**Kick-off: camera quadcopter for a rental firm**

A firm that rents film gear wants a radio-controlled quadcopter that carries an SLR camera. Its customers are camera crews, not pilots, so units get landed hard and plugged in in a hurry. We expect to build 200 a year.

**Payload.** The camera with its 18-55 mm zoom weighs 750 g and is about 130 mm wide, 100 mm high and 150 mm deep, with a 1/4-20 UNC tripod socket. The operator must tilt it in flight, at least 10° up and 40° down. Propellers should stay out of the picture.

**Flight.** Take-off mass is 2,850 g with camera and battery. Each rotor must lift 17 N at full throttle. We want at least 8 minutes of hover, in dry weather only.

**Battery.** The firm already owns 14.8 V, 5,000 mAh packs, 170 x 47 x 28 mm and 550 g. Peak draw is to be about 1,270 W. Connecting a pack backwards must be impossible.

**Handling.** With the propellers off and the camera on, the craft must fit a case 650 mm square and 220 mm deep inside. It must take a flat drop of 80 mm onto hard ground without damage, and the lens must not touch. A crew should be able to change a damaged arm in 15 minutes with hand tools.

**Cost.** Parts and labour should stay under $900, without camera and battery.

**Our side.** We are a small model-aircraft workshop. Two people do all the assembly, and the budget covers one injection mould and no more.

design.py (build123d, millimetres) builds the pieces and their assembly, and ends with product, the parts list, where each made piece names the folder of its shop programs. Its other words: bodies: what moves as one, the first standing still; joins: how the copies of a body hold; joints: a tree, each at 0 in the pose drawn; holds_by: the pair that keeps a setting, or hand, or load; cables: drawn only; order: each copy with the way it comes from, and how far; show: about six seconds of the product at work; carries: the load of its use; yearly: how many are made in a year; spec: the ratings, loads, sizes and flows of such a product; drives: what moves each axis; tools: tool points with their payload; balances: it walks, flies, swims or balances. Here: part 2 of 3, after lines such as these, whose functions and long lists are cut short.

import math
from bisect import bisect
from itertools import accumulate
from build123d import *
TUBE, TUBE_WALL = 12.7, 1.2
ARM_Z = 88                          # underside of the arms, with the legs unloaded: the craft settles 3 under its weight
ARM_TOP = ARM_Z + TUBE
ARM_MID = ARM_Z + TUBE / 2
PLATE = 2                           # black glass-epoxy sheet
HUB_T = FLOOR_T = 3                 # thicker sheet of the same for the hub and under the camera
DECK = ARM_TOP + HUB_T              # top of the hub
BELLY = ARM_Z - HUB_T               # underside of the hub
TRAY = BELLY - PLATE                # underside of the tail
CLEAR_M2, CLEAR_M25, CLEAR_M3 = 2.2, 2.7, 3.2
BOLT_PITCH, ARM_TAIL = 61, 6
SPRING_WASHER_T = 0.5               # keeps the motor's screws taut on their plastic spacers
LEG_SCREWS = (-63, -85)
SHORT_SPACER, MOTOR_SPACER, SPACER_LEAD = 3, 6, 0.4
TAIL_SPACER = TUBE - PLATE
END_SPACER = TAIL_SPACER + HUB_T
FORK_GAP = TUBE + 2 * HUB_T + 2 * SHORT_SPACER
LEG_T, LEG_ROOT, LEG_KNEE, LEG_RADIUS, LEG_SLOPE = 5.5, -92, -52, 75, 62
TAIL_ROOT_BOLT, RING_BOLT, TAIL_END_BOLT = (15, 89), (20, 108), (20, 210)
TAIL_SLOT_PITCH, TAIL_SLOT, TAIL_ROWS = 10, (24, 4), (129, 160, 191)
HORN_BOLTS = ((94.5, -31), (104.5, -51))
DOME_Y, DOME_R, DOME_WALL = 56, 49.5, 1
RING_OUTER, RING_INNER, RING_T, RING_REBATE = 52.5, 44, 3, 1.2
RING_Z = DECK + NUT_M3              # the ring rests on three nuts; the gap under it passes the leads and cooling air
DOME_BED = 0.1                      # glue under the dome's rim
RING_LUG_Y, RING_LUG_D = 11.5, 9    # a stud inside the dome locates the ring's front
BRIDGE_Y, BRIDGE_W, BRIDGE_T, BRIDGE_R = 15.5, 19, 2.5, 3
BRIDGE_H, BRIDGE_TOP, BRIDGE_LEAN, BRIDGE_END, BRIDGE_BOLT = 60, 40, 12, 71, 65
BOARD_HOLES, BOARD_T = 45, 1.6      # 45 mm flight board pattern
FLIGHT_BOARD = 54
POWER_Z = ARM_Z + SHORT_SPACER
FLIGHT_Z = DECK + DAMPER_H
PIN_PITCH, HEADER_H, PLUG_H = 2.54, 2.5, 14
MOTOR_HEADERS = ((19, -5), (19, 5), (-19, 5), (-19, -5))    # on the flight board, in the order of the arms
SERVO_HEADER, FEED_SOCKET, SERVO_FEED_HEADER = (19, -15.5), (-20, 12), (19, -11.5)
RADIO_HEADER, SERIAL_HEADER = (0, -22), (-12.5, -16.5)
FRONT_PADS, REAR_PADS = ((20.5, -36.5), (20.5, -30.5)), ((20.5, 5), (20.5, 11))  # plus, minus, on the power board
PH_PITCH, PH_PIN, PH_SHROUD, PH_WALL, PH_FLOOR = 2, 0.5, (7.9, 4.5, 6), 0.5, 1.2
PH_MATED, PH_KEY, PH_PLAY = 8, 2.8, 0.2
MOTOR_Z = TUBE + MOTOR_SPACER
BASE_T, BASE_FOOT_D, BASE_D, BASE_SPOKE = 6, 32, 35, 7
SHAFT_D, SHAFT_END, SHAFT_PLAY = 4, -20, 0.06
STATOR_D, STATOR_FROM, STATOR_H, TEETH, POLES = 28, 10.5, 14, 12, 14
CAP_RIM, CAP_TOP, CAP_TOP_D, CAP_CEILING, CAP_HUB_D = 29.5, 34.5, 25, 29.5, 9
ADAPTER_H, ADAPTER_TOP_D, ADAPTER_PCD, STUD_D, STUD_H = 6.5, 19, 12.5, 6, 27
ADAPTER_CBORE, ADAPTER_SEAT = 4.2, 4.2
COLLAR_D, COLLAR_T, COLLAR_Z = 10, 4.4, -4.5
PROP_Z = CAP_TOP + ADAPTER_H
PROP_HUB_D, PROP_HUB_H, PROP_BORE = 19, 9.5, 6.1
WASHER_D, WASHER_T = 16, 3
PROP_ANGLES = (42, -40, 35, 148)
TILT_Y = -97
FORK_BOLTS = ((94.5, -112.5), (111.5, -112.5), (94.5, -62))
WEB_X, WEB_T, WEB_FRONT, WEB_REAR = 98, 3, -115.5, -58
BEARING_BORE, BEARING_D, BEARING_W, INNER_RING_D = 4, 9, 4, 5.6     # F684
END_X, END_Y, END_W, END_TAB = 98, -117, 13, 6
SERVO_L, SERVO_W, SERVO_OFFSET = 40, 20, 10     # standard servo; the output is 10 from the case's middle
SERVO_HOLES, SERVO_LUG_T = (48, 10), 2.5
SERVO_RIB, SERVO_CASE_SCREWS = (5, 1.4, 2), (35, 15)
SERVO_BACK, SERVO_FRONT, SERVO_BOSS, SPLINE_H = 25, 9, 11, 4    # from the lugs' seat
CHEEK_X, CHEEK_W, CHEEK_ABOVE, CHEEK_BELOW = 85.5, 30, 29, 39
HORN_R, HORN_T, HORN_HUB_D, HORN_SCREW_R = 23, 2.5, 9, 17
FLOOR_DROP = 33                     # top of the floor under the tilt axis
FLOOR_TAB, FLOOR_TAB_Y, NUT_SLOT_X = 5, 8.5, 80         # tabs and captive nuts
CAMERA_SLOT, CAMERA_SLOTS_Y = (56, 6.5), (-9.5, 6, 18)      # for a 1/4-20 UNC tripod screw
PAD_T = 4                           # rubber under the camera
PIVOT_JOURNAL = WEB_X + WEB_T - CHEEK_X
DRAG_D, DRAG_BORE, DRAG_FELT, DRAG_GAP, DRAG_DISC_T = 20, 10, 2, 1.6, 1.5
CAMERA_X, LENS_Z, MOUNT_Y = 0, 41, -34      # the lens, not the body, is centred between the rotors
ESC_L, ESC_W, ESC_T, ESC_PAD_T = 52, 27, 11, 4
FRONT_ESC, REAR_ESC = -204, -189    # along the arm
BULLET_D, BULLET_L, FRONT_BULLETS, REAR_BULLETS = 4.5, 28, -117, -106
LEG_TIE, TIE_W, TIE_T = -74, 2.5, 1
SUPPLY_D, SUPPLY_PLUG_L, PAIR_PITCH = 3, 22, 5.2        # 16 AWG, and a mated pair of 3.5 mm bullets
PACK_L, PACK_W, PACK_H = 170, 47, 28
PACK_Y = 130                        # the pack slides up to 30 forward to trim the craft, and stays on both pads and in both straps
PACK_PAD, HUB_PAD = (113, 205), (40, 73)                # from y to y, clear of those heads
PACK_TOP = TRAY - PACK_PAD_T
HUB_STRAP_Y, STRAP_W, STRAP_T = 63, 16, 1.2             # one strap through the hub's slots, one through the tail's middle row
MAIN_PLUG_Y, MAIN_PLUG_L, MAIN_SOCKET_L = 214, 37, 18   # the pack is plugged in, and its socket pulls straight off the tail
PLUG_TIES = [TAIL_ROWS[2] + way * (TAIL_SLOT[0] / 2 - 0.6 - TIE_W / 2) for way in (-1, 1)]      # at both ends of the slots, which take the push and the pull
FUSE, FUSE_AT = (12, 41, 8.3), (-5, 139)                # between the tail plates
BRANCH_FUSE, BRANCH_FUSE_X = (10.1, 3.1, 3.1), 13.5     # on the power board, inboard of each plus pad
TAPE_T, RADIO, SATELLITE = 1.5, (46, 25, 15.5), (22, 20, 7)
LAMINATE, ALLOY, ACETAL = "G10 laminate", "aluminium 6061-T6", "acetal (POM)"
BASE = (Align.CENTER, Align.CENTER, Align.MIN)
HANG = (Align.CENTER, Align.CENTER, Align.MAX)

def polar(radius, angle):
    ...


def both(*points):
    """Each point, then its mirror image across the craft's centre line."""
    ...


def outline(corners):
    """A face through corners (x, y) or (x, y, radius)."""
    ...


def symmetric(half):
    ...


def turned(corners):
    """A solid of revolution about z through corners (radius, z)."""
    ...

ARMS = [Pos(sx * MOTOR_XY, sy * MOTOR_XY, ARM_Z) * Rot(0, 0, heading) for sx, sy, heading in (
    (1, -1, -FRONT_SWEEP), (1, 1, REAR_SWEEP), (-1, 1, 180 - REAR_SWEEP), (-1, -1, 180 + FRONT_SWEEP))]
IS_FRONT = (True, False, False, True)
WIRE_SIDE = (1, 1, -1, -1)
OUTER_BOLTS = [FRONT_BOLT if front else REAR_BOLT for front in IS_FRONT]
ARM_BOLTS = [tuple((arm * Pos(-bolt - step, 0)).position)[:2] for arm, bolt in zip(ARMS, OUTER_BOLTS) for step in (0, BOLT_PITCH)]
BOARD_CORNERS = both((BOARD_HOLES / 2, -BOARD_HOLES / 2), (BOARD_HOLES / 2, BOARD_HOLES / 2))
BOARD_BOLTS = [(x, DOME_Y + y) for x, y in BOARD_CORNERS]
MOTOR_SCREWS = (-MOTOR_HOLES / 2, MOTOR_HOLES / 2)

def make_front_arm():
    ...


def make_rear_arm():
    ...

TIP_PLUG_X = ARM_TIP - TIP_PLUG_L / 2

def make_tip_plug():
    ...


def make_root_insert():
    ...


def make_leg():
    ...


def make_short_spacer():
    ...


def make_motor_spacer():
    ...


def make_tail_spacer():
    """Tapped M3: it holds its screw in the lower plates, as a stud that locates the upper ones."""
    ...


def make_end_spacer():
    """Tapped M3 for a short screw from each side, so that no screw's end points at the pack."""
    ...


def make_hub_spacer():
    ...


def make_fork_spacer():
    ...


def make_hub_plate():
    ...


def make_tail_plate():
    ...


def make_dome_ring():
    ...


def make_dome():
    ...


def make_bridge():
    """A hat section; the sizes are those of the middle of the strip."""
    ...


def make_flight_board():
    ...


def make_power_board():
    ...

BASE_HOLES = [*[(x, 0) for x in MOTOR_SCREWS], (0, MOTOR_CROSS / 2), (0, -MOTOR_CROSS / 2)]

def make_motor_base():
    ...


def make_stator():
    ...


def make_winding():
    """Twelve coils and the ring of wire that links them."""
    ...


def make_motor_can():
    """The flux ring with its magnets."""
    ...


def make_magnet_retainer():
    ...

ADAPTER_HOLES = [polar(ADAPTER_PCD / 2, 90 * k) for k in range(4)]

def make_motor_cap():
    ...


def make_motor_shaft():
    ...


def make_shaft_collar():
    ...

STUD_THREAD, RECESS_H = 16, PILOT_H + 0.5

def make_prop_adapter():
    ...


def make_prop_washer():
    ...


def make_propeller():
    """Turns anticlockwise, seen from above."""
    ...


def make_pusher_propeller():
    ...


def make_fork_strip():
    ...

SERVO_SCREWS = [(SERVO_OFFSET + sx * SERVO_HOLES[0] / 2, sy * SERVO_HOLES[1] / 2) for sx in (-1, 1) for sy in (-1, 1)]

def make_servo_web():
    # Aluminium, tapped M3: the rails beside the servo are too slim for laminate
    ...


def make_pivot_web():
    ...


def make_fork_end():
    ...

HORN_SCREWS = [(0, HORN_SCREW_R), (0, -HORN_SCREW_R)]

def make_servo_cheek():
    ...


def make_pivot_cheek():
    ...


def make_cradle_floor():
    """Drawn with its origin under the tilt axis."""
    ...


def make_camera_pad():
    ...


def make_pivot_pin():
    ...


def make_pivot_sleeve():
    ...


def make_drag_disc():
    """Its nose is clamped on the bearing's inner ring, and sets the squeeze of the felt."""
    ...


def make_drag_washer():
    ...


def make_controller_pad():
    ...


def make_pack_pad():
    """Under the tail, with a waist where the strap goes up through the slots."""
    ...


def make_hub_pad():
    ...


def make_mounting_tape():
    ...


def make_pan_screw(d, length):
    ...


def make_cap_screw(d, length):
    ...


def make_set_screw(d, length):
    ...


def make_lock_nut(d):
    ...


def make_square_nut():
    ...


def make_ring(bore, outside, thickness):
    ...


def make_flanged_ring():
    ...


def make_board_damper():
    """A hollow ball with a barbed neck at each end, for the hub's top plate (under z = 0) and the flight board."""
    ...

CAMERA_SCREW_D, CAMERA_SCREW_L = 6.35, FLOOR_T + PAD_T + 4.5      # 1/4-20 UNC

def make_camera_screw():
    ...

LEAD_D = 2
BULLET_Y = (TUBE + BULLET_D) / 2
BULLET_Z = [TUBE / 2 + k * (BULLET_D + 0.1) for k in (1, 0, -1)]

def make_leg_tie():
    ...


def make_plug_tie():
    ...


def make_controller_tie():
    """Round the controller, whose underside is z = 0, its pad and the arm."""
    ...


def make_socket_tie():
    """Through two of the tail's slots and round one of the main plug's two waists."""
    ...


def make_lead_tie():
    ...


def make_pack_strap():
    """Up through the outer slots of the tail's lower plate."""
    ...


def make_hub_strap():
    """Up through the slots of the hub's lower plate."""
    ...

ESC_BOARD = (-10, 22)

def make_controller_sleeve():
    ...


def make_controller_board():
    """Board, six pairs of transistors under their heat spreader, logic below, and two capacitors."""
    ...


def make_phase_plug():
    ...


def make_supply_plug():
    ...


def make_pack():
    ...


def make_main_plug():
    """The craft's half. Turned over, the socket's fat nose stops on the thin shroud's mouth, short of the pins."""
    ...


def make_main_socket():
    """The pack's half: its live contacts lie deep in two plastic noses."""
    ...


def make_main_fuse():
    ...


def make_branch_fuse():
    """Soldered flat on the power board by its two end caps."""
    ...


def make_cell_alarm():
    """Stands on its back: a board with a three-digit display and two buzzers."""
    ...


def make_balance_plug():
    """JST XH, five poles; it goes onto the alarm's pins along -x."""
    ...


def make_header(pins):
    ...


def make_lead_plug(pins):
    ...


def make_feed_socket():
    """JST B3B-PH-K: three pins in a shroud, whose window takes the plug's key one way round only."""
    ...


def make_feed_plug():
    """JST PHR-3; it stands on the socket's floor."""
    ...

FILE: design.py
def make_receiver():
    """Lies on its back, with its row of plugs at +x."""
    length, width, height = RADIO
    with BuildPart() as case:
        with BuildSketch():
            add(outline([(-length / 2, -width / 2, 2), (length / 2, -width / 2, 2), (length / 2, width / 2, 2), (-5, width / 2, 3), (-9, width / 2 - 4, 3), (-length / 2, width / 2 - 4, 2)]))
        extrude(amount=height)
        fillet(case.edges().group_by(Axis.Z)[-1], 1.5)
        with Locations((length / 2 - 7, 0, height)), GridLocations(0, 2.7, 1, 8):
            Box(9, 1, 1, mode=Mode.SUBTRACT)
        with Locations((length / 2, 0, height / 2)), GridLocations(0, 2.8, 1, 7):
            Box(10, PIN_PITCH, 3 * PIN_PITCH)
    return case.part


def make_satellite():
    with BuildPart() as case:
        Box(*SATELLITE, align=BASE)
        fillet(case.edges(), 1.2)
    return case.part


def make_aerial():
    with BuildPart() as aerial:
        with BuildLine(Plane.XZ):
            Line((0, 0), (0, 8))
            JernArc((0, 8), (0, 1), 22, -45)
        with BuildSketch():
            Circle(0.6)
        sweep()
    return aerial.part


def make_servo():
    """The output points along +z from the origin, which lies on the lugs' seat."""
    with BuildPart() as case:
        with BuildSketch(Plane.XY.offset(-SERVO_BACK)):
            with Locations((SERVO_OFFSET, 0)):
                RectangleRounded(SERVO_L, SERVO_W - 0.2, 1.5)
        extrude(amount=SERVO_BACK + SERVO_FRONT)
        with Locations((SERVO_OFFSET, 0, 0)):
            Box(SERVO_HOLES[0] + 6, SERVO_W - 2, SERVO_LUG_T, align=HANG)
        run, width, rise = SERVO_RIB
        with BuildSketch(Plane.XZ):                             # a rib on each lug
            with Locations((SERVO_OFFSET, 0)):
                add(symmetric([(SERVO_L / 2 + run, 0), (SERVO_L / 2, rise)]))
        extrude(amount=width / 2, both=True)
        for z in (5 - SERVO_BACK, -SERVO_LUG_T - 3):            # seams of the two covers
            with BuildSketch(Plane.XY.offset(z)):
                with Locations((SERVO_OFFSET, 0)):
                    Rectangle(SERVO_L + 2, SERVO_W + 2)
                    RectangleRounded(SERVO_L - 0.6, SERVO_W - 0.8, 1.3, mode=Mode.SUBTRACT)
            extrude(amount=0.4, mode=Mode.SUBTRACT)
        with Locations((SERVO_OFFSET, 0, -SERVO_BACK)), GridLocations(*SERVO_CASE_SCREWS, 2, 2):
            Cylinder(1.8, 1.2, align=BASE, mode=Mode.SUBTRACT)
            Cylinder(0.8, 7.2, align=BASE, mode=Mode.SUBTRACT)
        Cylinder(6.5, SERVO_BOSS, align=BASE)
        Cylinder(3, SERVO_BOSS, align=BASE, mode=Mode.SUBTRACT)
        with Locations(*SERVO_SCREWS):
            Hole(1.8)
    return case.part


def spline_sketch():
    return outline([polar(2.95 - 0.3 * (k % 2), 7.5 * k) for k in range(48)])    # 24 teeth on 6 mm


def make_servo_output():
    with BuildPart() as output:
        Cylinder(2.97, SERVO_BOSS, align=BASE)
        with BuildSketch(Plane.XY.offset(SERVO_BOSS)):
            add(spline_sketch())
        extrude(amount=SPLINE_H)
        with Locations((0, 0, SERVO_BOSS + SPLINE_H)):
            Hole(3 / 2, 7)
    return output.part


HORN_Z = WEB_X + WEB_T - CHEEK_X    # from the lugs' seat to the inside of the cheek


def make_servo_horn():
    with BuildPart() as horn:
        with BuildSketch(Plane.XY.offset(HORN_Z)):
            with PolarLocations(0, 2, angular_range=180):
                SlotOverall(2 * HORN_R, 12)
        extrude(amount=HORN_T)
        with Locations((0, 0, HORN_Z)):
            Cylinder(HORN_HUB_D / 2, HORN_Z - SERVO_BOSS - 0.5, align=HANG)
        with BuildSketch():
            add(spline_sketch())
        extrude(amount=SERVO_BOSS + SPLINE_H, mode=Mode.SUBTRACT)
        Hole(CLEAR_M3 / 2, 2 * HORN_Z)
        with PolarLocations(HORN_SCREW_R, 4):
            Hole(CLEAR_M2 / 2, 2 * HORN_Z)
    return horn.part


# ======== Payload: the camera, with its origin at the tripod socket ========

def section(x, y0, y1, z0, z1, n):
    """The outline across x: y0 to y1 wide, z0 to z1 high. n: 2 is an ellipse, 6 nearly square."""
    y, half, mid, edges = (y0 + y1) / 2, (y1 - y0) / 2, (z0 + z1) / 2, []
    for high in (z1 - mid, z0 - mid):
        turns = [k * math.pi / 400 for k in range(401)]
        fine = [Vector(x, y + half * math.copysign(abs(math.cos(t)) ** (2 / n), math.cos(t)), mid + high * round(math.sin(t), 9) ** (2 / n)) for t in turns]
        run = [0, *accumulate((b - a).length for a, b in zip(fine, fine[1:]))]
        spots = [(bisect(run, s := run[-1] * k / 16) - 1, s) for k in range(1, 16)]
        points = [fine[0], *(fine[i] + (fine[i + 1] - fine[i]) * ((s - run[i]) / (run[i + 1] - run[i])) for i, s in spots), fine[-1]]
        ways = [Vector(0, 0, way * high).normalized() * (run[-1] / 16) for way in (1, -1)]
        edges.append(Edge.make_spline(points, ways, parameters=list(range(17)), scale=False))
    return Wire(edges)


def sculpted(rows, at=Plane.XY, count=24):
    """A smooth solid along x through rows (x, y0, y1, z0, z1, n), lofted at even steps on curves that don't overshoot."""
    steps = [math.hypot(b[0] - a[0], max(abs(v - u) for u, v in zip(a[1:5], b[1:5]))) for a, b in zip(rows, rows[1:])]
    rates = [[(v - u) / h for u, v in zip(a, b)] for a, b, h in zip(rows, rows[1:], steps)]
    slopes = [rates[0], *([2 * p * q / (p + q) if p * q > 0 else 0 for p, q in zip(a, b)] for a, b in zip(rates, rates[1:])), rates[-1]]
    sections = []
    for i in range(count):
        s, k = i * sum(steps) / (count - 1), 0
        while k < len(steps) - 1 and s > steps[k]:
            s, k = s - steps[k], k + 1
        t, h = s / steps[k], steps[k]
        sections.append(at * section(*[(1 + 2 * t) * (1 - t) ** 2 * a + t * (1 - t) ** 2 * h * p + t * t * (3 - 2 * t) * b + t * t * (t - 1) * h * q
                                       for a, b, p, q in zip(rows[k], rows[k + 1], slopes[k], slopes[k + 1])]))
    return Solid.make_loft(sections)


CAMERA_SHELL = ((-77, -5, 20, 4, 66, 5), (-75, -10, 24, -1, 71, 5), (-68, -12, 26, -3, 75, 6), (-35, -11, 26, -3, 80, 6), (0, -11, 26, -3, 86, 6),
                (28, -11, 26, -3, 84, 6), (44, -11, 26, -3, 77, 6), (50, -10, 25, -1, 73, 6), (52, -6, 21, 4, 69, 6))
CAMERA_GRIP = ((-2, -26, 10, 46, 75, 2.8), (6, -29, 10, 45, 76, 2.8), (46, -29, 10, 46, 76, 2.8), (54, -32, 10, 45, 76, 2.6), (62, -38, 10, 43, 76, 2.5),
               (69, -35, 10, 43, 74, 2.5), (75, -22, 10, 45, 72, 2.5), (78, -8, 8, 50, 68, 2.5))      # along z: y, then -x
CAMERA_HUMP = ((-29, -18, 18, 62, 90, 3), (-24, -27, 27, 48, 95, 2.5), (-8, -32, 32, 40, 98, 2.3), (12, -31, 31, 46, 99, 2.3), (28, -23, 23, 70, 99, 2.8),
               (40, -18, 18, 82, 97, 3.5), (47, -16, 16, 86, 95, 4), (49, -14, 14, 87, 93, 4))         # along -y
CAMERA_THROAT = ((5, -40, 40, -4, 90, 2.6), (16, -37, 37, -1, 89, 2.4), (29, -35, 35, 1, 87, 2.3), (33, -33, 33, 3, 80, 2.2))
UPWARD = Plane(origin=(0, 0, 0), x_dir=(0, 0, 1), z_dir=(-1, 0, 0))
FORWARD = Plane(origin=(0, 0, 0), x_dir=(0, -1, 0), z_dir=(0, 0, 1))
SHOE, MODE_DIAL = (0, 12, 97), (-43, 10, 80)

COVER_SEAM, GRIP_SEAM, FLASH_SEAM, SEAM_W = 60, 56, 87, 0.6     # heights of the seams
BAYONET, FILTER_SEAT = (25.3, 4), (27, 3)


def seamed(body, lines):
    """The body with a shallow seam wherever the thin solid 'lines' crosses its skin."""
    return body - (lines - scale(body, 0.97, about=body.center(), mode=Mode.PRIVATE))


def level_seam(z):
    return Pos(0, 0, z) * Box(200, 200, SEAM_W, mode=Mode.PRIVATE)


def flash_seam():
    """Along both sides of the pop-up flash, up behind it, and round the hot shoe."""
    with BuildPart(mode=Mode.PRIVATE) as lines:
        with BuildSketch(Plane.XY.offset(FLASH_SEAM)):
            add(symmetric([(40, -36), (40, 16), (13, 16), (12, -9, 5)]))
        extrude(amount=15)
        with BuildSketch(Plane.XY.offset(FLASH_SEAM + SEAM_W)):
            add(symmetric([(41, -37), (41, 16 - SEAM_W), (13 + SEAM_W, 16 - SEAM_W), (12 + SEAM_W, -9 - SEAM_W, 5 + SEAM_W)]))
        extrude(amount=15, mode=Mode.SUBTRACT)
    return lines.part


def button(radius, depth):
    # The neck and flange by which a part of the camera sits in the one behind it
    return turned([(0, 0), (radius, 0), (radius, -depth / 2), (radius + 1, -depth / 2), (radius + 1, -depth), (0, -depth)])


def make_camera():
    with BuildPart() as camera:
        add(seamed(sculpted(CAMERA_SHELL), level_seam(COVER_SEAM)))
        add(seamed(sculpted(CAMERA_GRIP, UPWARD), level_seam(GRIP_SEAM)))
        add(seamed(sculpted(CAMERA_HUMP, FORWARD), flash_seam()))
        add(sculpted(CAMERA_THROAT, FORWARD, 8))
        with BuildSketch(Plane.XZ.offset(20)):              # lens mount and its release
            with Locations((0, LENS_Z)):
                Circle(32.2)
        extrude(amount=-MOUNT_Y - 20)
        with BuildSketch(Plane.XZ):
            with Locations((37, LENS_Z + 3)):
                RectangleRounded(13, 20, 5)
        extrude(amount=27)
        with BuildSketch(Plane.XZ.offset(27)):
            with Locations((38.5, LENS_Z + 3)):
                SlotOverall(15, 7, rotation=90)
        extrude(amount=1.5)
        with Locations((32, -22, 24)):                      # depth-of-field key
            Sphere(3.5)
        with BuildSketch(Plane.XZ.offset(8.5)):             # microphone
            with Locations((42, 67)), PolarLocations(1.6, 4):
                Circle(0.5)
        extrude(amount=6, mode=Mode.SUBTRACT)
        with BuildSketch(Plane.XZ.offset(27)):              # remote control's window
            with Locations((-60, 47)):
                Circle(3.2)
        extrude(amount=8, mode=Mode.SUBTRACT)
        with BuildSketch(Plane.YZ.offset(49)):              # screw of the side cover
            with Locations((3, 63.5)):
                Circle(1.3)
        extrude(amount=5, mode=Mode.SUBTRACT)
        with BuildSketch(Plane.XZ.offset(-20)):             # eyecup and screen
            with Locations((0, 79)):
                RectangleRounded(34, 22, 6)
        extrude(amount=-15)
        with BuildSketch(Plane.XZ.offset(-20)):
            with Locations((10, 34)):
                RectangleRounded(72, 52, 3)
        extrude(amount=-8)
        with BuildSketch(Plane.XZ.offset(-20)):             # keys
            with Locations((-45, 32)):
                Circle(9)
            with Locations((-36, 54), (-36, 12), (-58, 64), (-68, 62), (36, 67), (26, 67)):
                Circle(2.8)
        extrude(amount=-7.5)
        with Locations((0, 35, 79)):
            Box(18, 6, 12, mode=Mode.SUBTRACT)
        with Locations(Location((-57, -28, 69), (32, 0, 0))):       # shutter release
            Cylinder(5, 9)
        with BuildSketch(Plane.XZ.offset(13)):                      # command wheel
            with Locations((-58, 73)):
                Circle(7.5)
                with PolarLocations(7.5, 18):
                    Circle(0.6, mode=Mode.SUBTRACT)
        extrude(amount=2, both=True)
        with Locations((-55, -2, 76), (34, -24, 62)):
            Sphere(3)
        with Locations((45, 6, 74), (-71, 6, 72)):                  # strap lugs
            Box(6, 15, 7)
            with Locations((0, 0, 3)):
                Box(2.5, 11, 5, mode=Mode.SUBTRACT)
        with Locations(*[(x, y, 79.5 + (x + 54) / 5) for x, y in ((-59, 1), (-66, 10), (-59, 14))]):     # top keys and switch
            Box(6, 4, 7, align=HANG)
        with BuildSketch(Plane.YZ.offset(50.8)):            # socket cover
            with Locations((8, 32)):
                RectangleRounded(15, 40, 2)
                RectangleRounded(14, 39, 1.5, mode=Mode.SUBTRACT)
        extrude(amount=2, mode=Mode.SUBTRACT)
        with Locations(MODE_DIAL):
            Cylinder(11.5, 10, align=HANG)
            Cylinder(12, 10, align=BASE, mode=Mode.SUBTRACT)
        with Locations(SHOE):
            Box(23, 23, 8, align=HANG)
            Box(21, 21, 6, align=BASE, mode=Mode.SUBTRACT)
        with Locations(SHOE, MODE_DIAL):
            add(button(4, 3), mode=Mode.SUBTRACT)
        with Locations(Pos(0, MOUNT_Y, LENS_Z) * Rot(90, 0, 0)):
            add(button(*BAYONET), mode=Mode.SUBTRACT)
        Box(200, 200, 10, align=HANG, mode=Mode.SUBTRACT)
        Cylinder(CAMERA_SCREW_D / 2, 6.5, align=BASE, mode=Mode.SUBTRACT)
    return camera.part


def make_hot_shoe():
    with BuildPart() as shoe:
        with BuildSketch(Plane.XZ):
            add(symmetric([(10, 0), (10, 4), (6.3, 4), (6.3, 3), (9, 3), (9, 1)]))
        extrude(amount=9.5, both=True)
        with Locations((0, 0, 1)):      # contacts
            Cylinder(2.2, 0.4, align=BASE)
            with Locations((0, 5.5, 0)), GridLocations(5, 3, 2, 2):
                Cylinder(0.9, 0.4, align=BASE)
        add(button(4, 3))
    return shoe.part


def make_mode_dial():
    with BuildPart() as dial:
        add(turned([(0, 0), (10.5, 0), (10.5, 6), (9.5, 7), (0, 7.5)]))
        with PolarLocations(10.8, 24):
            Hole(0.7)
        add(button(4, 3))
    return dial.part


LENS_L, CAP_T = 72, 7


def make_lens():
    """Along +z from the mount: fixed barrel with its switches, ribbed zoom ring, front tube and focus ring."""
    with BuildPart() as lens:
        add(turned([(0, 0), (31.5, 0), (33, 2), (33, 17), (34, 18), (34, 21), (34.3, 21.5), (34.3, 47.5), (33.5, 48), (33.5, 50), (32, 57), (30.5, 58), (27.5, 58),
                    (27.5, LENS_L - 6), (30.5, LENS_L - 5), (30.5, LENS_L), (0, LENS_L)]))
        with Locations((0, 0, 34.5)), PolarLocations(34.3, 90):
            Box(1.4, 1, 25, mode=Mode.SUBTRACT)
        with Locations((0, 0, 11)), PolarLocations(33, 2, start_angle=22, angular_range=48):
            Box(3, 10, 9)
            Box(4.6, 3, 5)
        add(button(*BAYONET))
        with Locations((0, 0, LENS_L)):
            add(button(*FILTER_SEAT), mode=Mode.SUBTRACT)
    return lens.part


def make_lens_cap():
    with BuildPart() as cap:
        add(turned([(0, 0), (29, 0), (29, 1), (30.5, 1), (30.5, CAP_T, 2), (26, CAP_T), (25.5, CAP_T - 0.8), (0, CAP_T - 0.8)]))
        with Locations((0, 0, 4.5)), PolarLocations(29, 2):
            Box(4, 18, 6, mode=Mode.SUBTRACT)
            Box(3, 16.5, 6)
        with Locations((0, 0, 1)):
            Cylinder(29, 1, align=BASE)
        add(button(*FILTER_SEAT))
    return cap.part


# ======== Where things sit ========

FLIP = Rot(180, 0, 0)
MOTORS = [arm * Pos(0, 0, MOTOR_Z) for arm in ARMS]
ROTORS = [Pos(motor.position) * Rot(0, 0, angle) for motor, angle in zip(MOTORS, PROP_ANGLES)]
WIRE_SIDES = [arm * Rot(0, 0, 90 - 90 * side) for arm, side in zip(ARMS, WIRE_SIDE)]
CONTROLLERS = [arm * (Pos(FRONT_ESC, side * (TUBE / 2 + ESC_PAD_T), TUBE / 2) * Rot(-90 * side, 0, 0) if front else Pos(REAR_ESC, 0, TUBE + ESC_PAD_T))
               for arm, side, front in zip(ARMS, WIRE_SIDE, IS_FRONT)]
BULLETS = [FRONT_BULLETS if front else REAR_BULLETS for front in IS_FRONT]
FORK_LOW = BELLY - SHORT_SPACER     # top of the lower strip
FORK_HIGH = FORK_LOW + FORK_GAP
ACROSS = Location(Plane.YZ)         # a flat piece stood up across the tilt axis
TILT = Pos(0, TILT_Y, ARM_MID)
SERVO = TILT * Pos(WEB_X + WEB_T, 0, 0) * ACROSS * FLIP
PIVOT = TILT * Pos(-CHEEK_X, 0, 0) * ACROSS * FLIP
FLOOR = TILT * Pos(0, 0, -FLOOR_DROP - FLOOR_T)
CAMERA = FLOOR * Pos(CAMERA_X, CAMERA_SLOTS_Y[2], FLOOR_T + PAD_T)
LENS = CAMERA * Pos(0, MOUNT_Y, LENS_Z) * Rot(90, 0, 0)
FLIGHT = Pos(0, DOME_Y, FLIGHT_Z + BOARD_T)
POWER = Pos(0, DOME_Y, POWER_Z + BOARD_T)
BRANCH_FUSES = both((BRANCH_FUSE_X, FRONT_PADS[0][1]), (BRANCH_FUSE_X, REAR_PADS[0][1]))
HEADERS = [*MOTOR_HEADERS, SERVO_HEADER, SERVO_FEED_HEADER]
# On the outside of the bridge's legs, left then right, with x down the leg
BRIDGE_LEGS = [Pos(0, BRIDGE_Y, DECK + BRIDGE_T / 2 + BRIDGE_H) * Rot(0, 0, turn) * Pos(BRIDGE_TOP, 0, 0) * Rot(0, 90 - BRIDGE_LEAN, 0) * Pos(0, 0, BRIDGE_T / 2) for turn in (0, 180)]
RADIO_AT = BRIDGE_LEGS[0] * Pos(25, 0, TAPE_T)
SATELLITE_AT = BRIDGE_LEGS[1] * Pos(16, 0, TAPE_T)
PACK_END = PACK_Y + PACK_L / 2
ALARM = Pos(-3, PACK_END, PACK_TOP - PACK_H / 2) * Rot(90, 0, 0) * Rot(0, 180, 0)
BALANCE_PLUG = ALARM * Pos(12.5, -5, 0.5)


def heading(start, end, at=0.5):
    """On the line from start to end, with x along it."""
    start, end = Vector(start), Vector(end)
    return Location(Plane(start + (end - start) * at, x_dir=end - start, z_dir=(end - start).cross(Vector(0, 0, 1).cross(end - start))))


def supply_plugs(side, front):
    """Plus and minus of one controller, over the deck, with x toward the hub. The rear ones are splayed."""
    if front:
        return [heading((side * 101, 14.5, DECK + 6), (side * 81, 24, DECK + 6)) * Pos(0, side * y, 0) for y in (PAIR_PITCH / 2, -PAIR_PITCH / 2)]
    return [heading((side * 87, 80, DECK + 7), (side * 65, 80, DECK + 7)), heading((side * 78, 98, DECK + 6.5), (side * 58, 89, DECK + 6.5))]


SUPPLY_PLUGS = [supply_plugs(side, front) for side, front in zip(WIRE_SIDE, IS_FRONT)]
BUNDLES = {side: heading((side * 129, -24, DECK + 1), (side * 120, -3, DECK + 6)) for side in (1, -1)}      # the front controllers' leads
LEAD_TIES = [*BUNDLES.values(), *[SUPPLY_PLUGS[k][0] * Pos(way * (SUPPLY_PLUG_L / 2 + 2), -PAIR_PITCH / 2 * WIRE_SIDE[k], 0) for k in (0, 3) for way in (-1, 1)],
             heading((60.5, -4.4, DECK + 5.3), (38, -2.4, DECK + 3.3))]

# Through bolts of the frame: place, and the heights of the head and of the nut
HUB_BOLTS = [(p, DECK, BELLY) for p in ARM_BOLTS]
BRIDGE_BOLTS = [(p, DECK + BRIDGE_T, BELLY) for p in both((BRIDGE_BOLT, BRIDGE_Y))]
STRIP_BOLTS = [(p, FORK_HIGH + PLATE, FORK_LOW - PLATE) for p in both(*FORK_BOLTS, *HORN_BOLTS)]
# Every screw over the pack has its head below and its end above, but for the upper two at the tail's end
RING_STUDS = [*both(RING_BOLT), (0, RING_LUG_Y)]

if __name__ == "__main__":
    front_arm, rear_arm, tip_plug, root_insert, leg = make_front_arm(), make_rear_arm(), make_tip_plug(), make_root_insert(), make_leg()
    hub_plate, tail_plate, fork_strip, fork_end = make_hub_plate(), make_tail_plate(), make_fork_strip(), make_fork_end()
    short_spacer, motor_spacer = make_short_spacer(), make_motor_spacer()
    tail_spacer, end_spacer, hub_spacer, fork_spacer = make_tail_spacer(), make_end_spacer(), make_hub_spacer(), make_fork_spacer()
    base, stator, winding, can = make_motor_base(), make_stator(), make_winding(), make_motor_can()
    retainer, cap, shaft, collar = make_magnet_retainer(), make_motor_cap(), make_motor_shaft(), make_shaft_collar()
    adapter, prop_washer, propeller, pusher = make_prop_adapter(), make_prop_washer(), make_propeller(), make_pusher_propeller()
    set_screw, socket_tie, supply_plug, branch_fuse = make_set_screw(2.5, 3), make_socket_tie(), make_supply_plug(), make_branch_fuse()
    screw = {size: make_pan_screw(*size) for size in ((1.6, 6), (2, 8), (2.5, 10), (2.5, 22), (3, 6), (3, 8), (3, 12), (3, 25), (3, 28), (3, 32), (3, 35))}
    lock_nut, small_lock_nut, horn_nut, spring_washer = make_lock_nut(3), make_lock_nut(2.5), make_lock_nut(2), make_ring(CLEAR_M3, 7, SPRING_WASHER_T)
    prop_nut, square_nut, cap_screw, damper = make_lock_nut(6), make_square_nut(), make_cap_screw(2, 8), make_board_damper()
    sleeve, controller, controller_pad, phase_plug = make_controller_sleeve(), make_controller_board(), make_controller_pad(), make_phase_plug()
    leg_tie, plug_tie, controller_tie = make_leg_tie(), make_plug_tie(), make_controller_tie()
    header, lead_plug, lead_tie, tape, aerial = make_header(3), make_lead_plug(3), make_lead_tie(), make_mounting_tape(), make_aerial()
    fronts, rears = (0, 3), (1, 2)

    assembly = Compound(children=[
        *[Pos(0, 0, z) * hub_plate for z in (BELLY, ARM_TOP)],  # Hub plate
        *[Pos(0, 0, z - PLATE) * tail_plate for z in (BELLY, ARM_TOP)],  # Tail plate
        *[ARMS[k] * front_arm for k in fronts],  # Front arm
        *[ARMS[k] * rear_arm for k in rears],  # Rear arm
        *[arm * Pos(TIP_PLUG_X, 0, TUBE / 2) * tip_plug for arm in ARMS],  # Tip plug
        *[arm * Pos(-bolt - BOLT_PITCH / 2, 0, TUBE / 2) * root_insert for arm, bolt in zip(ARMS, OUTER_BOLTS)],  # Root insert
        *[arm * leg for arm in ARMS],  # Leg
        *[arm * Pos(x, 0, TUBE) * screw[2.5, 22] for arm in ARMS for x in LEG_SCREWS],  # Leg screw
        *[arm * Pos(x, 0, -LEG_T) * FLIP * small_lock_nut for arm in ARMS for x in LEG_SCREWS],  # Leg nut
        *[Pos(*p, head) * screw[3, 25] for p, head, _ in HUB_BOLTS],  # Hub screw
        *[Pos(*p, head) * screw[3, 28] for p, head, _ in BRIDGE_BOLTS],  # Deck screw
        *[Pos(*p, TRAY) * FLIP * screw[3, 28] for p in both(TAIL_ROOT_BOLT)],  # Deck screw
        *[Pos(*p, TRAY) * FLIP * screw[3, 32] for p in both(RING_BOLT)],  # Ring screw
        *[place * screw[3, 8] for p in both(TAIL_END_BOLT) for place in (Pos(*p, TRAY) * FLIP, Pos(*p, ARM_TOP))],  # End screw
        *[Pos(*p, head) * screw[3, 35] for p, head, _ in STRIP_BOLTS],  # Fork screw
        *[Pos(*p, seat) * FLIP * lock_nut for p, _, seat in HUB_BOLTS],  # Hub nut
        *[Pos(*p, seat) * FLIP * lock_nut for p, _, seat in BRIDGE_BOLTS],  # Deck nut
        *[Pos(*p, DECK) * lock_nut for p in both(TAIL_ROOT_BOLT)],  # Deck nut
        *[Pos(*p, RING_Z + RING_T) * lock_nut for p in both(RING_BOLT)],  # Ring nut
        *[Pos(*p, seat) * FLIP * lock_nut for p, _, seat in STRIP_BOLTS],  # Fork nut
        *[Pos(*p, ARM_Z) * hub_spacer for p in [*both(*HORN_BOLTS, (BRIDGE_BOLT, BRIDGE_Y)), (0, RING_LUG_Y)]],  # Hub spacer
        *[Pos(*p, BELLY) * end_spacer for p in both(TAIL_END_BOLT)],  # End spacer
        *[Pos(*p, ARM_Z) * tail_spacer for p in both(TAIL_ROOT_BOLT, RING_BOLT)],  # Tail spacer
        *[Pos(*p, ARM_Z) * short_spacer for p in BOARD_BOLTS],  # Short spacer
        *[Pos(*p, z) * short_spacer for p in both(*HORN_BOLTS) for z in (FORK_LOW, DECK)],  # Short spacer

        *[arm * Pos(x, 0, TUBE) * motor_spacer for arm in ARMS for x in MOTOR_SCREWS],  # Motor spacer
        *[arm * Pos(x, 0, -SPRING_WASHER_T) * spring_washer for arm in ARMS for x in MOTOR_SCREWS],  # Spring washer
        *[arm * Pos(x, 0, -SPRING_WASHER_T) * FLIP * screw[3, 25] for arm in ARMS for x in MOTOR_SCREWS],  # Motor screw
        *[motor * base for motor in MOTORS],  # Motor base
        *[motor * Pos(0, 0, STATOR_FROM) * stator for motor in MOTORS],  # Stator
        *[motor * Pos(0, 0, STATOR_FROM) * winding for motor in MOTORS],  # Winding
        *[rotor * shaft for rotor in ROTORS],  # Motor shaft
        *[rotor * cap for rotor in ROTORS],  # Motor cap
        *[rotor * can for rotor in ROTORS],  # Motor can
        *[rotor * retainer for rotor in ROTORS],  # Magnet retainer
        *[rotor * Pos(0, 0, COLLAR_Z) * collar for rotor in ROTORS],  # Shaft collar
        *[rotor * Pos(SHAFT_D / 2 + 3, 0, COLLAR_Z + COLLAR_T / 2) * Rot(0, 90, 0) * set_screw for rotor in ROTORS],  # Collar screw
        *[rotor * Pos(0, 0, CAP_TOP) * adapter for rotor in ROTORS],  # Prop adapter
        *[rotor * Pos(*p, CAP_TOP + ADAPTER_SEAT) * cap_screw for rotor in ROTORS for p in ADAPTER_HOLES],  # Adapter screw
        *[ROTORS[k] * Pos(0, 0, PROP_Z) * pusher for k in (0, 2)],  # Pusher propeller
        *[ROTORS[k] * Pos(0, 0, PROP_Z) * propeller for k in (1, 3)],  # Propeller
        *[rotor * Pos(0, 0, PROP_Z + PROP_HUB_H) * prop_washer for rotor in ROTORS],  # Prop washer
        *[rotor * Pos(0, 0, PROP_Z + PROP_HUB_H + WASHER_T) * prop_nut for rotor in ROTORS],  # Prop nut

        *[Pos(0, 0, z) * turn * fork_strip for turn in (Pos(), Pos(0, 0, PLATE) * Rot(0, 180, 0)) for z in (FORK_LOW - PLATE, FORK_HIGH)],  # Fork strip
        *[Pos(x, y + PLATE / 2, ARM_MID) * Rot(90, 0, 0) * fork_end for x, y in both((END_X, END_Y))],  # Fork end
        *[Pos(*p, FORK_LOW) * fork_spacer for p in both(FORK_BOLTS[1])],  # Fork spacer
        *[Pos(*p, FORK_LOW) * fork_spacer for p in both(FORK_BOLTS[0], FORK_BOLTS[2])],  # Fork post
        TILT * Pos(WEB_X, 0, 0) * ACROSS * make_servo_web(),  # Servo web-1
        TILT * Pos(-WEB_X - WEB_T, 0, 0) * ACROSS * make_pivot_web(),  # Pivot web-1
        SERVO * make_servo(),  # Servo-1
        SERVO * make_servo_output(),  # Servo output-1
        *[SERVO * Pos(SERVO_OFFSET, 0, 1.2 - SERVO_BACK) * corner * FLIP * screw[1.6, 6] for corner in GridLocations(*SERVO_CASE_SCREWS, 2, 2)],  # Servo case screw
        *[SERVO * Pos(*p, -SERVO_LUG_T - SPRING_WASHER_T) * FLIP * screw[3, 6] for p in SERVO_SCREWS],  # Servo screw
        *[SERVO * Pos(*p, -SERVO_LUG_T - SPRING_WASHER_T) * spring_washer for p in SERVO_SCREWS],  # Spring washer
        SERVO * make_servo_horn(),  # Servo horn-1
        SERVO * Pos(0, 0, HORN_Z + HORN_T) * screw[3, 8],  # Spline screw-1
        *[SERVO * Pos(*p, HORN_Z - PLATE) * FLIP * screw[2, 8] for p in HORN_SCREWS],  # Horn screw
        *[SERVO * Pos(*p, HORN_Z + HORN_T) * horn_nut for p in HORN_SCREWS],  # Horn nut
        TILT * Pos(CHEEK_X, 0, 0) * ACROSS * make_servo_cheek(),  # Servo cheek-1
        TILT * Pos(-CHEEK_X - PLATE, 0, 0) * ACROSS * make_pivot_cheek(),  # Pivot cheek-1
        FLOOR * make_cradle_floor(),  # Cradle floor-1
        *[FLOOR * Pos(side * (CHEEK_X + PLATE), 0, FLOOR_T / 2) * Rot(0, 90 * side, 0) * screw[2.5, 10] for side in (1, -1)],  # Floor screw
        *[FLOOR * Pos(side * (NUT_SLOT_X + 1.1), 0, FLOOR_T / 2) * Rot(0, -90 * side, 0) * square_nut for side in (1, -1)],  # Floor nut
        PIVOT * make_pivot_pin(),  # Pivot pin-1
        PIVOT * Pos(0, 0, PLATE) * make_pivot_sleeve(),  # Pivot sleeve-1
        PIVOT * Pos(0, 0, PIVOT_JOURNAL - BEARING_W) * make_flanged_ring(),  # Tilt bearing outer ring-1
        PIVOT * Pos(0, 0, PIVOT_JOURNAL - BEARING_W) * make_ring(BEARING_BORE, INNER_RING_D, BEARING_W),  # Tilt bearing inner ring-1
        PIVOT * Pos(0, 0, PIVOT_JOURNAL) * make_drag_washer(),  # Drag washer-1
        PIVOT * Pos(0, 0, PIVOT_JOURNAL) * make_drag_disc(),  # Drag disc-1
        PIVOT * Pos(0, 0, PIVOT_JOURNAL + DRAG_GAP + DRAG_DISC_T) * make_lock_nut(4),  # Pivot nut-1
        FLOOR * Pos(0, 0, FLOOR_T) * make_camera_pad(),  # Camera pad-1
        CAMERA * Pos(0, 0, -FLOOR_T - PAD_T) * FLIP * make_camera_screw(),  # Camera screw-1
        CAMERA * make_camera(),  # Camera-1
        CAMERA * Pos(SHOE) * make_hot_shoe(),  # Hot shoe-1
        CAMERA * Pos(MODE_DIAL) * make_mode_dial(),  # Mode dial-1
        LENS * make_lens(),  # Lens-1
        LENS * Pos(0, 0, LENS_L) * make_lens_cap(),  # Lens cap-1

        *[Pos(*p, BELLY) * FLIP * screw[3, 12] for p in BOARD_BOLTS],  # Board screw
        Pos(0, DOME_Y, POWER_Z) * make_power_board(),  # Power board-1
        *[POWER * Pos(*p) * branch_fuse for p in BRANCH_FUSES],  # Branch fuse
        *[POWER * Pos(*p) * lock_nut for p in BOARD_CORNERS],  # Board nut
        *[Pos(*p, DECK) * damper for p in BOARD_BOLTS],  # Board damper
        Pos(0, DOME_Y, FLIGHT_Z) * make_flight_board(),  # Flight board-1
        *[FLIGHT * Pos(*p) * header for p in HEADERS],  # Pin header
        *[FLIGHT * Pos(*p, HEADER_H) * lead_plug for p in HEADERS],  # Lead plug
        FLIGHT * Pos(*FEED_SOCKET) * make_feed_socket(),  # Feed socket-1
        FLIGHT * Pos(*FEED_SOCKET, PH_FLOOR) * make_feed_plug(),  # Feed plug-1

        FLIGHT * Pos(*RADIO_HEADER) * make_header(8),  # Radio header-1
        FLIGHT * Pos(*RADIO_HEADER, HEADER_H) * make_lead_plug(8),  # Radio plug-1
        FLIGHT * Pos(*SERIAL_HEADER) * make_header(6),  # Serial header-1
        *[Pos(*p, DECK) * lock_nut for p in RING_STUDS],  # Post nut
        Pos(0, DOME_Y, RING_Z) * make_dome_ring(),  # Dome ring-1
        Pos(0, RING_LUG_Y, BELLY) * FLIP * screw[3, 28],  # Lug screw-1
        Pos(0, DOME_Y, RING_Z + RING_T - RING_REBATE + DOME_BED) * make_dome(),  # Dome-1
        Pos(0, BRIDGE_Y, DECK) * make_bridge(),  # Bridge-1
        *[unit * Pos(0, 0, -TAPE_T) * tape for unit in (RADIO_AT, SATELLITE_AT)],  # Mounting tape
        RADIO_AT * make_receiver(),  # Receiver-1
        SATELLITE_AT * make_satellite(),  # Satellite receiver-1
        *[RADIO_AT * Pos(-12, y, 7) * Rot(turn, 0, 0) * aerial for y, turn in ((-RADIO[1] / 2, 90), (RADIO[1] / 2 - 4, -90))],  # Aerial
        *[SATELLITE_AT * Pos(side * SATELLITE[0] / 2, 7, 3.5) * Rot(0, 90 * side, 0) * Rot(0, 0, 90 * side) * aerial for side in (1, -1)],  # Satellite aerial

        *[place * sleeve for place in CONTROLLERS],  # Controller sleeve
        *[place * controller for place in CONTROLLERS],  # Controller board
        *[place * Pos(0, 0, -ESC_PAD_T) * controller_pad for place in CONTROLLERS],  # Controller pad
        *[place * Pos(-2, 0, 0) * controller_tie for place in CONTROLLERS],  # Controller tie
        *[arm * Pos(x, side * BULLET_Y, BULLET_Z[0]) * Rot(0, 90, 0) * phase_plug for arm, side, x in zip(ARMS, WIRE_SIDE, BULLETS)],  # Black phase plug
        *[arm * Pos(x, side * BULLET_Y, BULLET_Z[1]) * Rot(0, 90, 0) * phase_plug for arm, side, x in zip(ARMS, WIRE_SIDE, BULLETS)],  # Red phase plug
        *[arm * Pos(x, side * BULLET_Y, BULLET_Z[2]) * Rot(0, 90, 0) * phase_plug for arm, side, x in zip(ARMS, WIRE_SIDE, BULLETS)],  # Blue phase plug
        *[place * Pos(side * x, 0, 0) * plug_tie for place, side, x in zip(WIRE_SIDES, WIRE_SIDE, BULLETS)],  # Plug tie
        *[place * Pos(side * LEG_TIE, 0, 0) * leg_tie for place, side in zip(WIRE_SIDES, WIRE_SIDE)],  # Leg tie
        *[place * Rot(0, 90, 0) * supply_plug for place in [*SUPPLY_PLUGS[0], *SUPPLY_PLUGS[3], *[SUPPLY_PLUGS[k][1] for k in rears]]],  # Supply plug
        *[SUPPLY_PLUGS[k][0] * Rot(0, 90, 0) * supply_plug for k in rears],  # Red supply plug
        *[place * lead_tie for place in LEAD_TIES],  # Lead tie
        Pos(0, 0, PACK_TOP) * make_pack_pad(),  # Pack pad-1
        Pos(0, sum(HUB_PAD) / 2, PACK_TOP) * make_hub_pad(),  # Hub pad-1
        Pos(0, PACK_Y, PACK_TOP) * make_pack(),  # Battery pack-1
        Pos(0, TAIL_ROWS[1], 0) * Rot(0, 0, 90) * make_pack_strap(),  # Pack strap-1
        Pos(0, HUB_STRAP_Y, 0) * Rot(0, 0, 90) * make_hub_strap(),  # Hub strap-1
        Pos(*FUSE_AT, BELLY) * tape,  # Mounting tape-3
        Pos(*FUSE_AT, BELLY + TAPE_T) * make_main_fuse(),  # Main fuse-1
        Pos(0, MAIN_PLUG_Y, BELLY) * make_main_socket(),  # Main socket-1
        *[Pos(0, y, BELLY) * Rot(0, 0, 90) * socket_tie for y in PLUG_TIES],  # Socket tie
        Pos(0, MAIN_PLUG_Y, BELLY) * make_main_plug(),  # Main plug-1
        ALARM * make_cell_alarm(),  # Cell alarm-1
        BALANCE_PLUG * make_balance_plug(),  # Balance plug-1
    ])


# ======== Pieces ========

def made(folder, material, finish, **more):
    return {"folder": folder, "material": material, "finish": finish, **more}


def bought(name, finish, material, grams, **more):
    return {"bought": name, "finish": finish, "material": material, "grams": grams, **more}


def thread(male, d, pitch, start, end):
    return {"male": male, "d": d, "pitch": pitch, "from": list(start), "to": list(end)}


BLACK, WHITE, BLUE, RED = "#1c1c1e plastic", "white plastic", "#1f2bb0 anodised aluminium", "#c8262c plastic"
MOTOR = "brushless outrunner motor 2814, 620 rpm/V, 14.8 V 25 A, two ball bearings, balanced"
ADAPTER = "bolt-on propeller adapter M6 for 35 mm outrunners"
CONTROLLER = "brushless speed controller 40 A, 2 to 6 cells, sleeved"
TILT_SERVO = "standard digital servo, metal gears 280:1, two ball bearings, 5 V, 1 N m"
TILT_BEARING = "flanged ball bearing F684ZZ 4 x 9 x 4"
DSLR = "digital SLR camera with 18-55 mm lens"
RECEIVER, SECOND_RECEIVER = "2.4 GHz receiver, 7 channels, 5 V, with failsafe", "2.4 GHz satellite receiver 3.3 V"
BULLET_PAIR = "3.5 mm bullet connector pair 40 A, sleeved"
PROPELLER_GREY = "#85898b plastic"

PIECES = {
    "Hub plate": made("hub_plate", LAMINATE, BLACK),
    "Tail plate": made("tail_plate", LAMINATE, BLACK),
    "Front arm": made("front_arm", "aluminium 6063-T6", "aluminium"),
    "Rear arm": made("rear_arm", "aluminium 6063-T6", "aluminium"),
    "Tip plug": made("tip_plug", "beech", "beech"),
    "Root insert": made("root_insert", "beech", "beech"),
    "Leg": made("leg", "PA6-GF30", WHITE),
    "Hub spacer": made("hub_spacer", ACETAL, WHITE),
    "Tail spacer": made("tail_spacer", ACETAL, WHITE, threads=[thread(False, 3, 0.5, (0, 0, 0), (0, 0, TAIL_SPACER))]),
    "End spacer": made("end_spacer", ACETAL, WHITE, threads=[thread(False, 3, 0.5, (0, 0, 0), (0, 0, END_SPACER))]),
    "Short spacer": made("short_spacer", ACETAL, WHITE),
    "Motor spacer": made("motor_spacer", ACETAL, WHITE),
    "Fork spacer": made("fork_spacer", ACETAL, WHITE),
    "Fork post": made("fork_spacer", ACETAL, BLACK),
    "Fork strip": made("fork_strip", LAMINATE, BLACK),
    "Fork end": made("fork_end", LAMINATE, BLACK),
    "Servo web": made("servo_web", ALLOY, "#1c1c1e anodised aluminium", threads=[thread(False, 3, 0.5, (*p, 0), (*p, WEB_T)) for p in SERVO_SCREWS]),
    "Pivot web": made("pivot_web", LAMINATE, BLACK),
    "Servo cheek": made("servo_cheek", LAMINATE, BLACK),
    "Pivot cheek": made("pivot_cheek", LAMINATE, BLACK),
    "Cradle floor": made("cradle_floor", LAMINATE, BLACK),
    "Pivot pin": made("pivot_pin", "stainless steel 303", "stainless steel"),
    "Pivot sleeve": made("pivot_sleeve", ALLOY, "aluminium"),
    "Drag disc": made("drag_disc", ALLOY, "aluminium"),
    "Drag washer": made("drag_washer", "felt", "black felt"),
    "Camera pad": made("camera_pad", "rubber EPDM", "black rubber"),
    "Dome ring": made("dome_ring", "ABS", RED),
    "Dome": made("dome", "PETG", "frosted clear"),
    "Bridge": made("bridge", "aluminium 5052-H32", "aluminium"),
    "Power board": made("power_board", "FR4", "green plastic"),
    "Flight board": made("flight_board", "FR4", WHITE),
    "Controller pad": made("controller_pad", "foam", "black rubber"),
    "Pack pad": made("pack_pad", "foam", "black rubber"),
    "Hub pad": made("hub_pad", "foam", "black rubber"),
    "Mounting tape": made("mounting_tape", "foam", "black rubber"),

    **{name: {"bought": size} for size, names in {
        "ISO7045 M2x8": ["Horn screw"], "ISO7045 M2.5x10": ["Floor screw"], "ISO7045 M2.5x22": ["Leg screw"], "ISO7045 M3x6": ["Servo screw"],
        "ISO7045 M3x8": ["Spline screw", "End screw"], "ISO7045 M3x12": ["Board screw"], "ISO7045 M3x25": ["Hub screw", "Motor screw"],
        "ISO7045 M3x28": ["Deck screw", "Lug screw"], "ISO7045 M3x32": ["Ring screw"], "ISO7045 M3x35": ["Fork screw"], "ISO4762 M2x8": ["Adapter screw"],
        "DIN137 M3": ["Spring washer"], "ISO10511 M2": ["Horn nut"], "ISO7040 M6": ["Prop nut"], "ISO10511 M2.5": ["Leg nut"],
        "ISO10511 M3": ["Hub nut", "Deck nut", "Ring nut", "Fork nut", "Board nut", "Post nut"], "ISO10511 M4": ["Pivot nut"]}.items() for name in names},
    "Floor nut": bought("square nut DIN 562 M2.5", "zinc steel", "mild steel S235", 0.25, threads=[thread(False, 2.5, 0.45, (0, 0, 0), (0, 0, 1.6))]),
    "Board damper": bought("hollow silicone damper ball 8 x 9, barbed necks for 3.2 mm holes", "black rubber", "silicone", 0.25),
    "Tilt bearing outer ring": bought(TILT_BEARING, "steel", "bearing steel 100Cr6", 0.8),
    "Tilt bearing inner ring": bought(TILT_BEARING, "steel", "bearing steel 100Cr6", 0.3),
    "Motor base": bought(MOTOR, BLUE, ALLOY, 10.5, threads=[thread(False, 3, 0.5, (*p, 0), (*p, BASE_T)) for p in BASE_HOLES]),
    "Stator": bought(MOTOR, "#3c4a42 paint", "electrical steel M270-35A", 32),
    "Winding": bought(MOTOR, "copper", "copper", 20),
    "Motor can": bought(MOTOR, "nickel", "mild steel S235", 41.8),
    "Motor cap": bought(MOTOR, BLUE, ALLOY, 9, threads=[thread(False, 2, 0.4, (*p, CAP_TOP), (*p, CAP_CEILING)) for p in ADAPTER_HOLES]),
    "Magnet retainer": bought(MOTOR, BLUE, ALLOY, 2.4),
    "Motor shaft": bought(MOTOR, "stainless steel", "stainless steel 420", 5.5),
    "Shaft collar": bought(MOTOR, "stainless steel", "stainless steel 303", 2.2),
    "Collar screw": bought(MOTOR, "blackened steel", "alloy steel 42CrMo4", 0.1),
    "Prop adapter": bought(ADAPTER, "aluminium", "aluminium 7075-T6", 7.9, threads=[thread(True, STUD_D, 1, (0, 0, ADAPTER_H + STUD_H), (0, 0, ADAPTER_H + STUD_H - STUD_THREAD))]),
    "Prop washer": bought("coned propeller washer 6 x 16", "aluminium", ALLOY, 1.1),
    "Propeller": bought("propeller 13 x 6.5, balanced", PROPELLER_GREY, "PA6-GF30", 22),
    "Pusher propeller": bought("pusher propeller 13 x 6.5, balanced", PROPELLER_GREY, "PA6-GF30", 22),
    "Servo": bought(TILT_SERVO, BLACK, "PA6-GF30", 54),
    "Servo case screw": bought(TILT_SERVO, "zinc steel", "mild steel S235", 0.15),
    "Servo output": bought(TILT_SERVO, "brass", "brass C360", 4, threads=[thread(False, 3, 0.5, (0, 0, SERVO_BOSS + SPLINE_H), (0, 0, SERVO_BOSS + SPLINE_H - 7))]),
    "Servo horn": bought("four-arm servo horn, 24 splines", RED, "PA6-GF30", 3),
    "Camera screw": bought("knurled tripod screw 1/4-20 UNC", "stainless steel", "stainless steel 304", 11, threads=[thread(True, CAMERA_SCREW_D, 1.27, (0, 0, 0), (0, 0, -CAMERA_SCREW_L))]),
    "Camera": bought(DSLR, BLACK, "PC", 525, threads=[thread(False, CAMERA_SCREW_D, 1.27, (0, 0, 0), (0, 0, 6.5))]),
    "Hot shoe": bought(DSLR, "stainless steel", "stainless steel 304", 4),
    "Mode dial": bought(DSLR, "aluminium", ALLOY, 4),
    "Lens": bought(DSLR, BLACK, "PC", 202),
    "Lens cap": bought(DSLR, BLACK, "PC", 15),
    "Pin header": bought("pin header 1 x 3, 2.54 mm", BLACK, "PBT-GF30", 0.2),
    "Radio header": bought("pin header 1 x 8, 2.54 mm", BLACK, "PBT-GF30", 0.5),
    "Serial header": bought("pin header 1 x 6, 2.54 mm", BLACK, "PBT-GF30", 0.4),
    "Lead plug": bought("servo lead plug, 3 poles", BLACK, "PBT-GF30", 0.5),
    "Feed socket": bought("shrouded header JST PH B3B-PH-K, 3 poles, 2 A", WHITE, "PA6", 0.2),
    "Feed plug": bought("keyed plug JST PH PHR-3, 3 poles, 2 A", WHITE, "PA6", 0.2),
    "Radio plug": bought("receiver lead plug, 8 poles", BLACK, "PBT-GF30", 1.2),
    "Receiver": bought(RECEIVER, "#2c3532 plastic", "PC", 16),
    "Aerial": bought(RECEIVER, WHITE, "PVC", 0.1),
    "Satellite receiver": bought(SECOND_RECEIVER, BLACK, "PC", 3),
    "Satellite aerial": bought(SECOND_RECEIVER, WHITE, "PVC", 0.1),
    "Controller sleeve": bought(CONTROLLER, "#e6d44a plastic", "PVC", 2),
    "Controller board": bought(CONTROLLER, "#14523c paint", "FR4", 33),
    "Black phase plug": bought(BULLET_PAIR, BLACK, "brass C360", 1.6),
    "Red phase plug": bought(BULLET_PAIR, RED, "brass C360", 1.6),
    "Blue phase plug": bought(BULLET_PAIR, "#3f86c8 plastic", "brass C360", 1.6),
    "Supply plug": bought(BULLET_PAIR, BLACK, "brass C360", 1.6),
    "Red supply plug": bought(BULLET_PAIR, RED, "brass C360", 1.6),
    "Controller tie": bought("cable tie 3 x 150", BLACK, "PA6", 0.4, flexible=True),
    "Plug tie": bought("cable tie 2.5 x 100", WHITE, "PA6", 0.25, flexible=True),
    "Leg tie": bought("cable tie 2.5 x 100", WHITE, "PA6", 0.25, flexible=True),
    "Lead tie": bought("cable tie 2.5 x 100", WHITE, "PA6", 0.2, flexible=True),
    "Battery pack": bought("lithium polymer battery pack 14.8 V 5000 mAh 25 C with balance lead", "#2a2f9a plastic", "PVC", 550),
    "Pack strap": bought("hook-and-loop battery strap 16 x 250", "black fabric", "fabric", 4, flexible=True),
    "Hub strap": bought("hook-and-loop battery strap 16 x 250", "black fabric", "fabric", 4, flexible=True),
    "Main fuse": bought("in-line fuse MIDI 80 A 32 V, sleeved", BLACK, "PA6", 6),
    "Branch fuse": bought("surface-mount fuse 30 A, 10.1 x 3.1 mm", WHITE, "brass C360", 0.4),
    "Socket tie": bought("cable tie 2.5 x 100", BLACK, "PA6", 0.2, flexible=True),
    "Main socket": bought("polarised 4 mm bullet socket, recessed contacts, 2 poles, 90 A", RED, "PA6", 5),
    "Main plug": bought("polarised 4 mm bullet plug, shrouded pins, 2 poles, 90 A", RED, "PA6", 6),
    "Cell alarm": bought("cell voltage alarm with display and buzzers, 2 to 8 cells", BLACK, "FR4", 9),
    "Balance plug": bought("balance plug JST XH, 5 poles", WHITE, "PA6", 0.5),
}

# ======== Cables ========

def waypoint(point, way):
    return ["frame", [round(v, 2) for v in point], [round(v, 3) for v in way.normalized()]]


def cable(d, finish, corners):
    """A lead on the frame that follows the corners, each rounded as widely as its neighbours allow."""
    points = [Vector(corner) for corner in corners]
    legs = [b - a for a, b in zip(points, points[1:])]
    need = [0, *[math.tan(math.radians(a.get_angle(b)) / 2) + 0.02 for a, b in zip(legs, legs[1:])], 0]
    through = [(points[0], legs[0])]
    for k in range(1, len(points) - 1):
        cut = need[k] * min(legs[k - 1].length / (need[k - 1] + need[k]), legs[k].length / (need[k] + need[k + 1]), 60)
        for leg, way in ((legs[k - 1], -1), (legs[k], 1)):
            through.append((points[k] + leg.normalized() * (way * cut), leg))
    through.append((points[-1], legs[-1]))
    apart = [b for a, b in zip([None, *through], through) if a is None or (b[0] - a[0]).length > 0.3]
    return {"d": d, "finish": finish, "through": [waypoint(*spot) for spot in apart]}


def twisted(d, finishes, corners, pitch=16):
    """Three cores laid round the way that one lead would take."""
    guide = [(Vector(point), Vector(way)) for _, point, way in cable(d, None, corners)["through"]]
    path = Wire([Edge.make_bezier(a, a + p * (b - a).length / 3, b - q * (b - a).length / 3, b) for (a, p), (b, q) in zip(guide, guide[1:])])
    count, across, cores = round(4 * path.length / pitch), Vector(1, 1, 1), [[] for _ in finishes]
    for k in range(count + 1):
        point, way = path @ (k / count), path % (k / count)
        across = (across - way * across.dot(way)).normalized()
        for n, core in enumerate(cores):
            out = across.rotate(Axis((0, 0, 0), way), 90 * k + 120 * n) * (0.58 * d)
            core.append(waypoint(point + out, way + way.cross(out) * (math.tau / pitch)))
    return [{"d": d, "finish": finish, "through": core} for finish, core in zip(finishes, cores)]


def on(place, *points):
    return [(place * Pos(*point)).position for point in points]


RED_WIRE, BLACK_WIRE, BLUE_WIRE, WHITE_WIRE, YELLOW_WIRE = "#d9342b rubber", "black rubber", "#2b3cc4 rubber", "white rubber", "#e0b830 rubber"
PLUG_TOP = FLIGHT_Z + BOARD_T + HEADER_H + PLUG_H
FEED_PLUG_TOP = FLIGHT_Z + BOARD_T + PH_MATED
LOOP_Z, LOOP_X, UNDER_RING = PLUG_TOP + 7, FLIGHT_BOARD / 2 + 3.5, DECK + 1.5
PAD_Z = POWER_Z + BOARD_T


def to_header(header, top=PLUG_TOP):
    """Along the deck, up beside the flight board and down into a plug."""
    x, y = header[0], DOME_Y + header[1]
    edge = math.copysign(LOOP_X, x)
    return [(edge, y, UNDER_RING), (edge, y, LOOP_Z), (x, y, LOOP_Z), (x, y, top)]


def arm_cables(k):
    arm, esc, side, front, bullets = ARMS[k], CONTROLLERS[k], WIRE_SIDE[k], IS_FRONT[k], BULLETS[k]
    start, end = ESC_BOARD
    mirrored = lambda points: [(side * x, y, z) for x, y, z in points]
    leads = []
    for phase, colour in enumerate((BLACK_WIRE, RED_WIRE, "#3f86c8 rubber")):
        step, beside = 1 - phase, side * (TUBE / 2 + LEAD_D / 2 + 0.3)
        outlet = [(-r - 1.5 * step, side * (r - 1.5 * step), MOTOR_Z + z) for r, z in ((7.2, STATOR_FROM - 3), (12.6, -0.5))]
        tied = [(x, beside, TUBE / 2 + 2.15 * step) for x in (-50, LEG_TIE - 5)]
        plug = [(bullets + x, side * BULLET_Y, BULLET_Z[phase]) for x in (BULLET_L / 2 + 5, BULLET_L / 2, -BULLET_L / 2, -BULLET_L / 2 - 7)]
        leads.append(cable(LEAD_D, colour, on(arm, *outlet, *tied, *plug[:2])))
        over = [] if front else on(arm, (bullets - 32, side * (8 - 2 * step), 19 + 2 * step))
        leads.append(cable(2.5, BLUE_WIRE, [*on(arm, *plug[2:]), *over, *on(esc, (end + 11, -7 * side * step, ESC_T / 2), (end, -7 * side * step, ESC_T / 2))]))
    plugs, half = SUPPLY_PLUGS[k], SUPPLY_PLUG_L / 2
    if front:
        pads, bundle = FRONT_PADS, BUNDLES[side]
        outer = [on(bundle, (-8, 0, z), (8, 0, z)) for z in (1.6, -1.6)]
        inner = ([(54, 32, DECK + 5), (39, 26.5, PAD_Z + 1.5)], [(53, 36, DECK + 5), (38.5, 30, PAD_Z + 1.5)])
        signal = [*on(bundle, (-8, -2.5 * side, 0), (8, -2.5 * side, 0)), *on(plugs[0], (-half - 8, -PAIR_PITCH / 2 * side, 3), (half + 6, -PAIR_PITCH / 2 * side, 3)), *mirrored([(58, 48, UNDER_RING)])]
    else:
        pads, outer = REAR_PADS, ([], [])
        inner = ([(53, 80, DECK + 7), (38.5, 72, PAD_Z + 1.5)], [(50, 85.5, DECK + 6), (37, 76, PAD_Z + 1.5)])
        signal = mirrored([(76, 70, DECK + 2), (60, 61, UNDER_RING)])
    for colour, y, plug, to_plug, to_hole, (pad_x, pad_y) in zip((RED_WIRE, BLACK_WIRE), (-10, 10), plugs, outer, inner, pads):
        landing = [(x, DOME_Y + pad_y, PAD_Z + 1.5) for x in (pad_x + 8, pad_x)]
        straight = 8 if front else 0
        tail = [*on(esc, (start, side * y, ESC_T / 2), (-35, side * y, ESC_T / 2)), *to_plug, *on(plug, (-half - straight, 0, 0))]
        leads.append(cable(SUPPLY_D, colour, tail + on(plug, (-half, 0, 0)) * front))
        leads.append(cable(SUPPLY_D, colour, [*on(plug, (half, 0, 0)), *on(plug, (half + straight, 0, 0)) * front, *mirrored([*to_hole, *landing])]))
    leads.append(cable(1.5, WHITE_WIRE, [*on(esc, (start, 0, ESC_T / 2), (-33, 0, ESC_T / 2)), *signal, *to_header(MOTOR_HEADERS[k])]))
    return leads
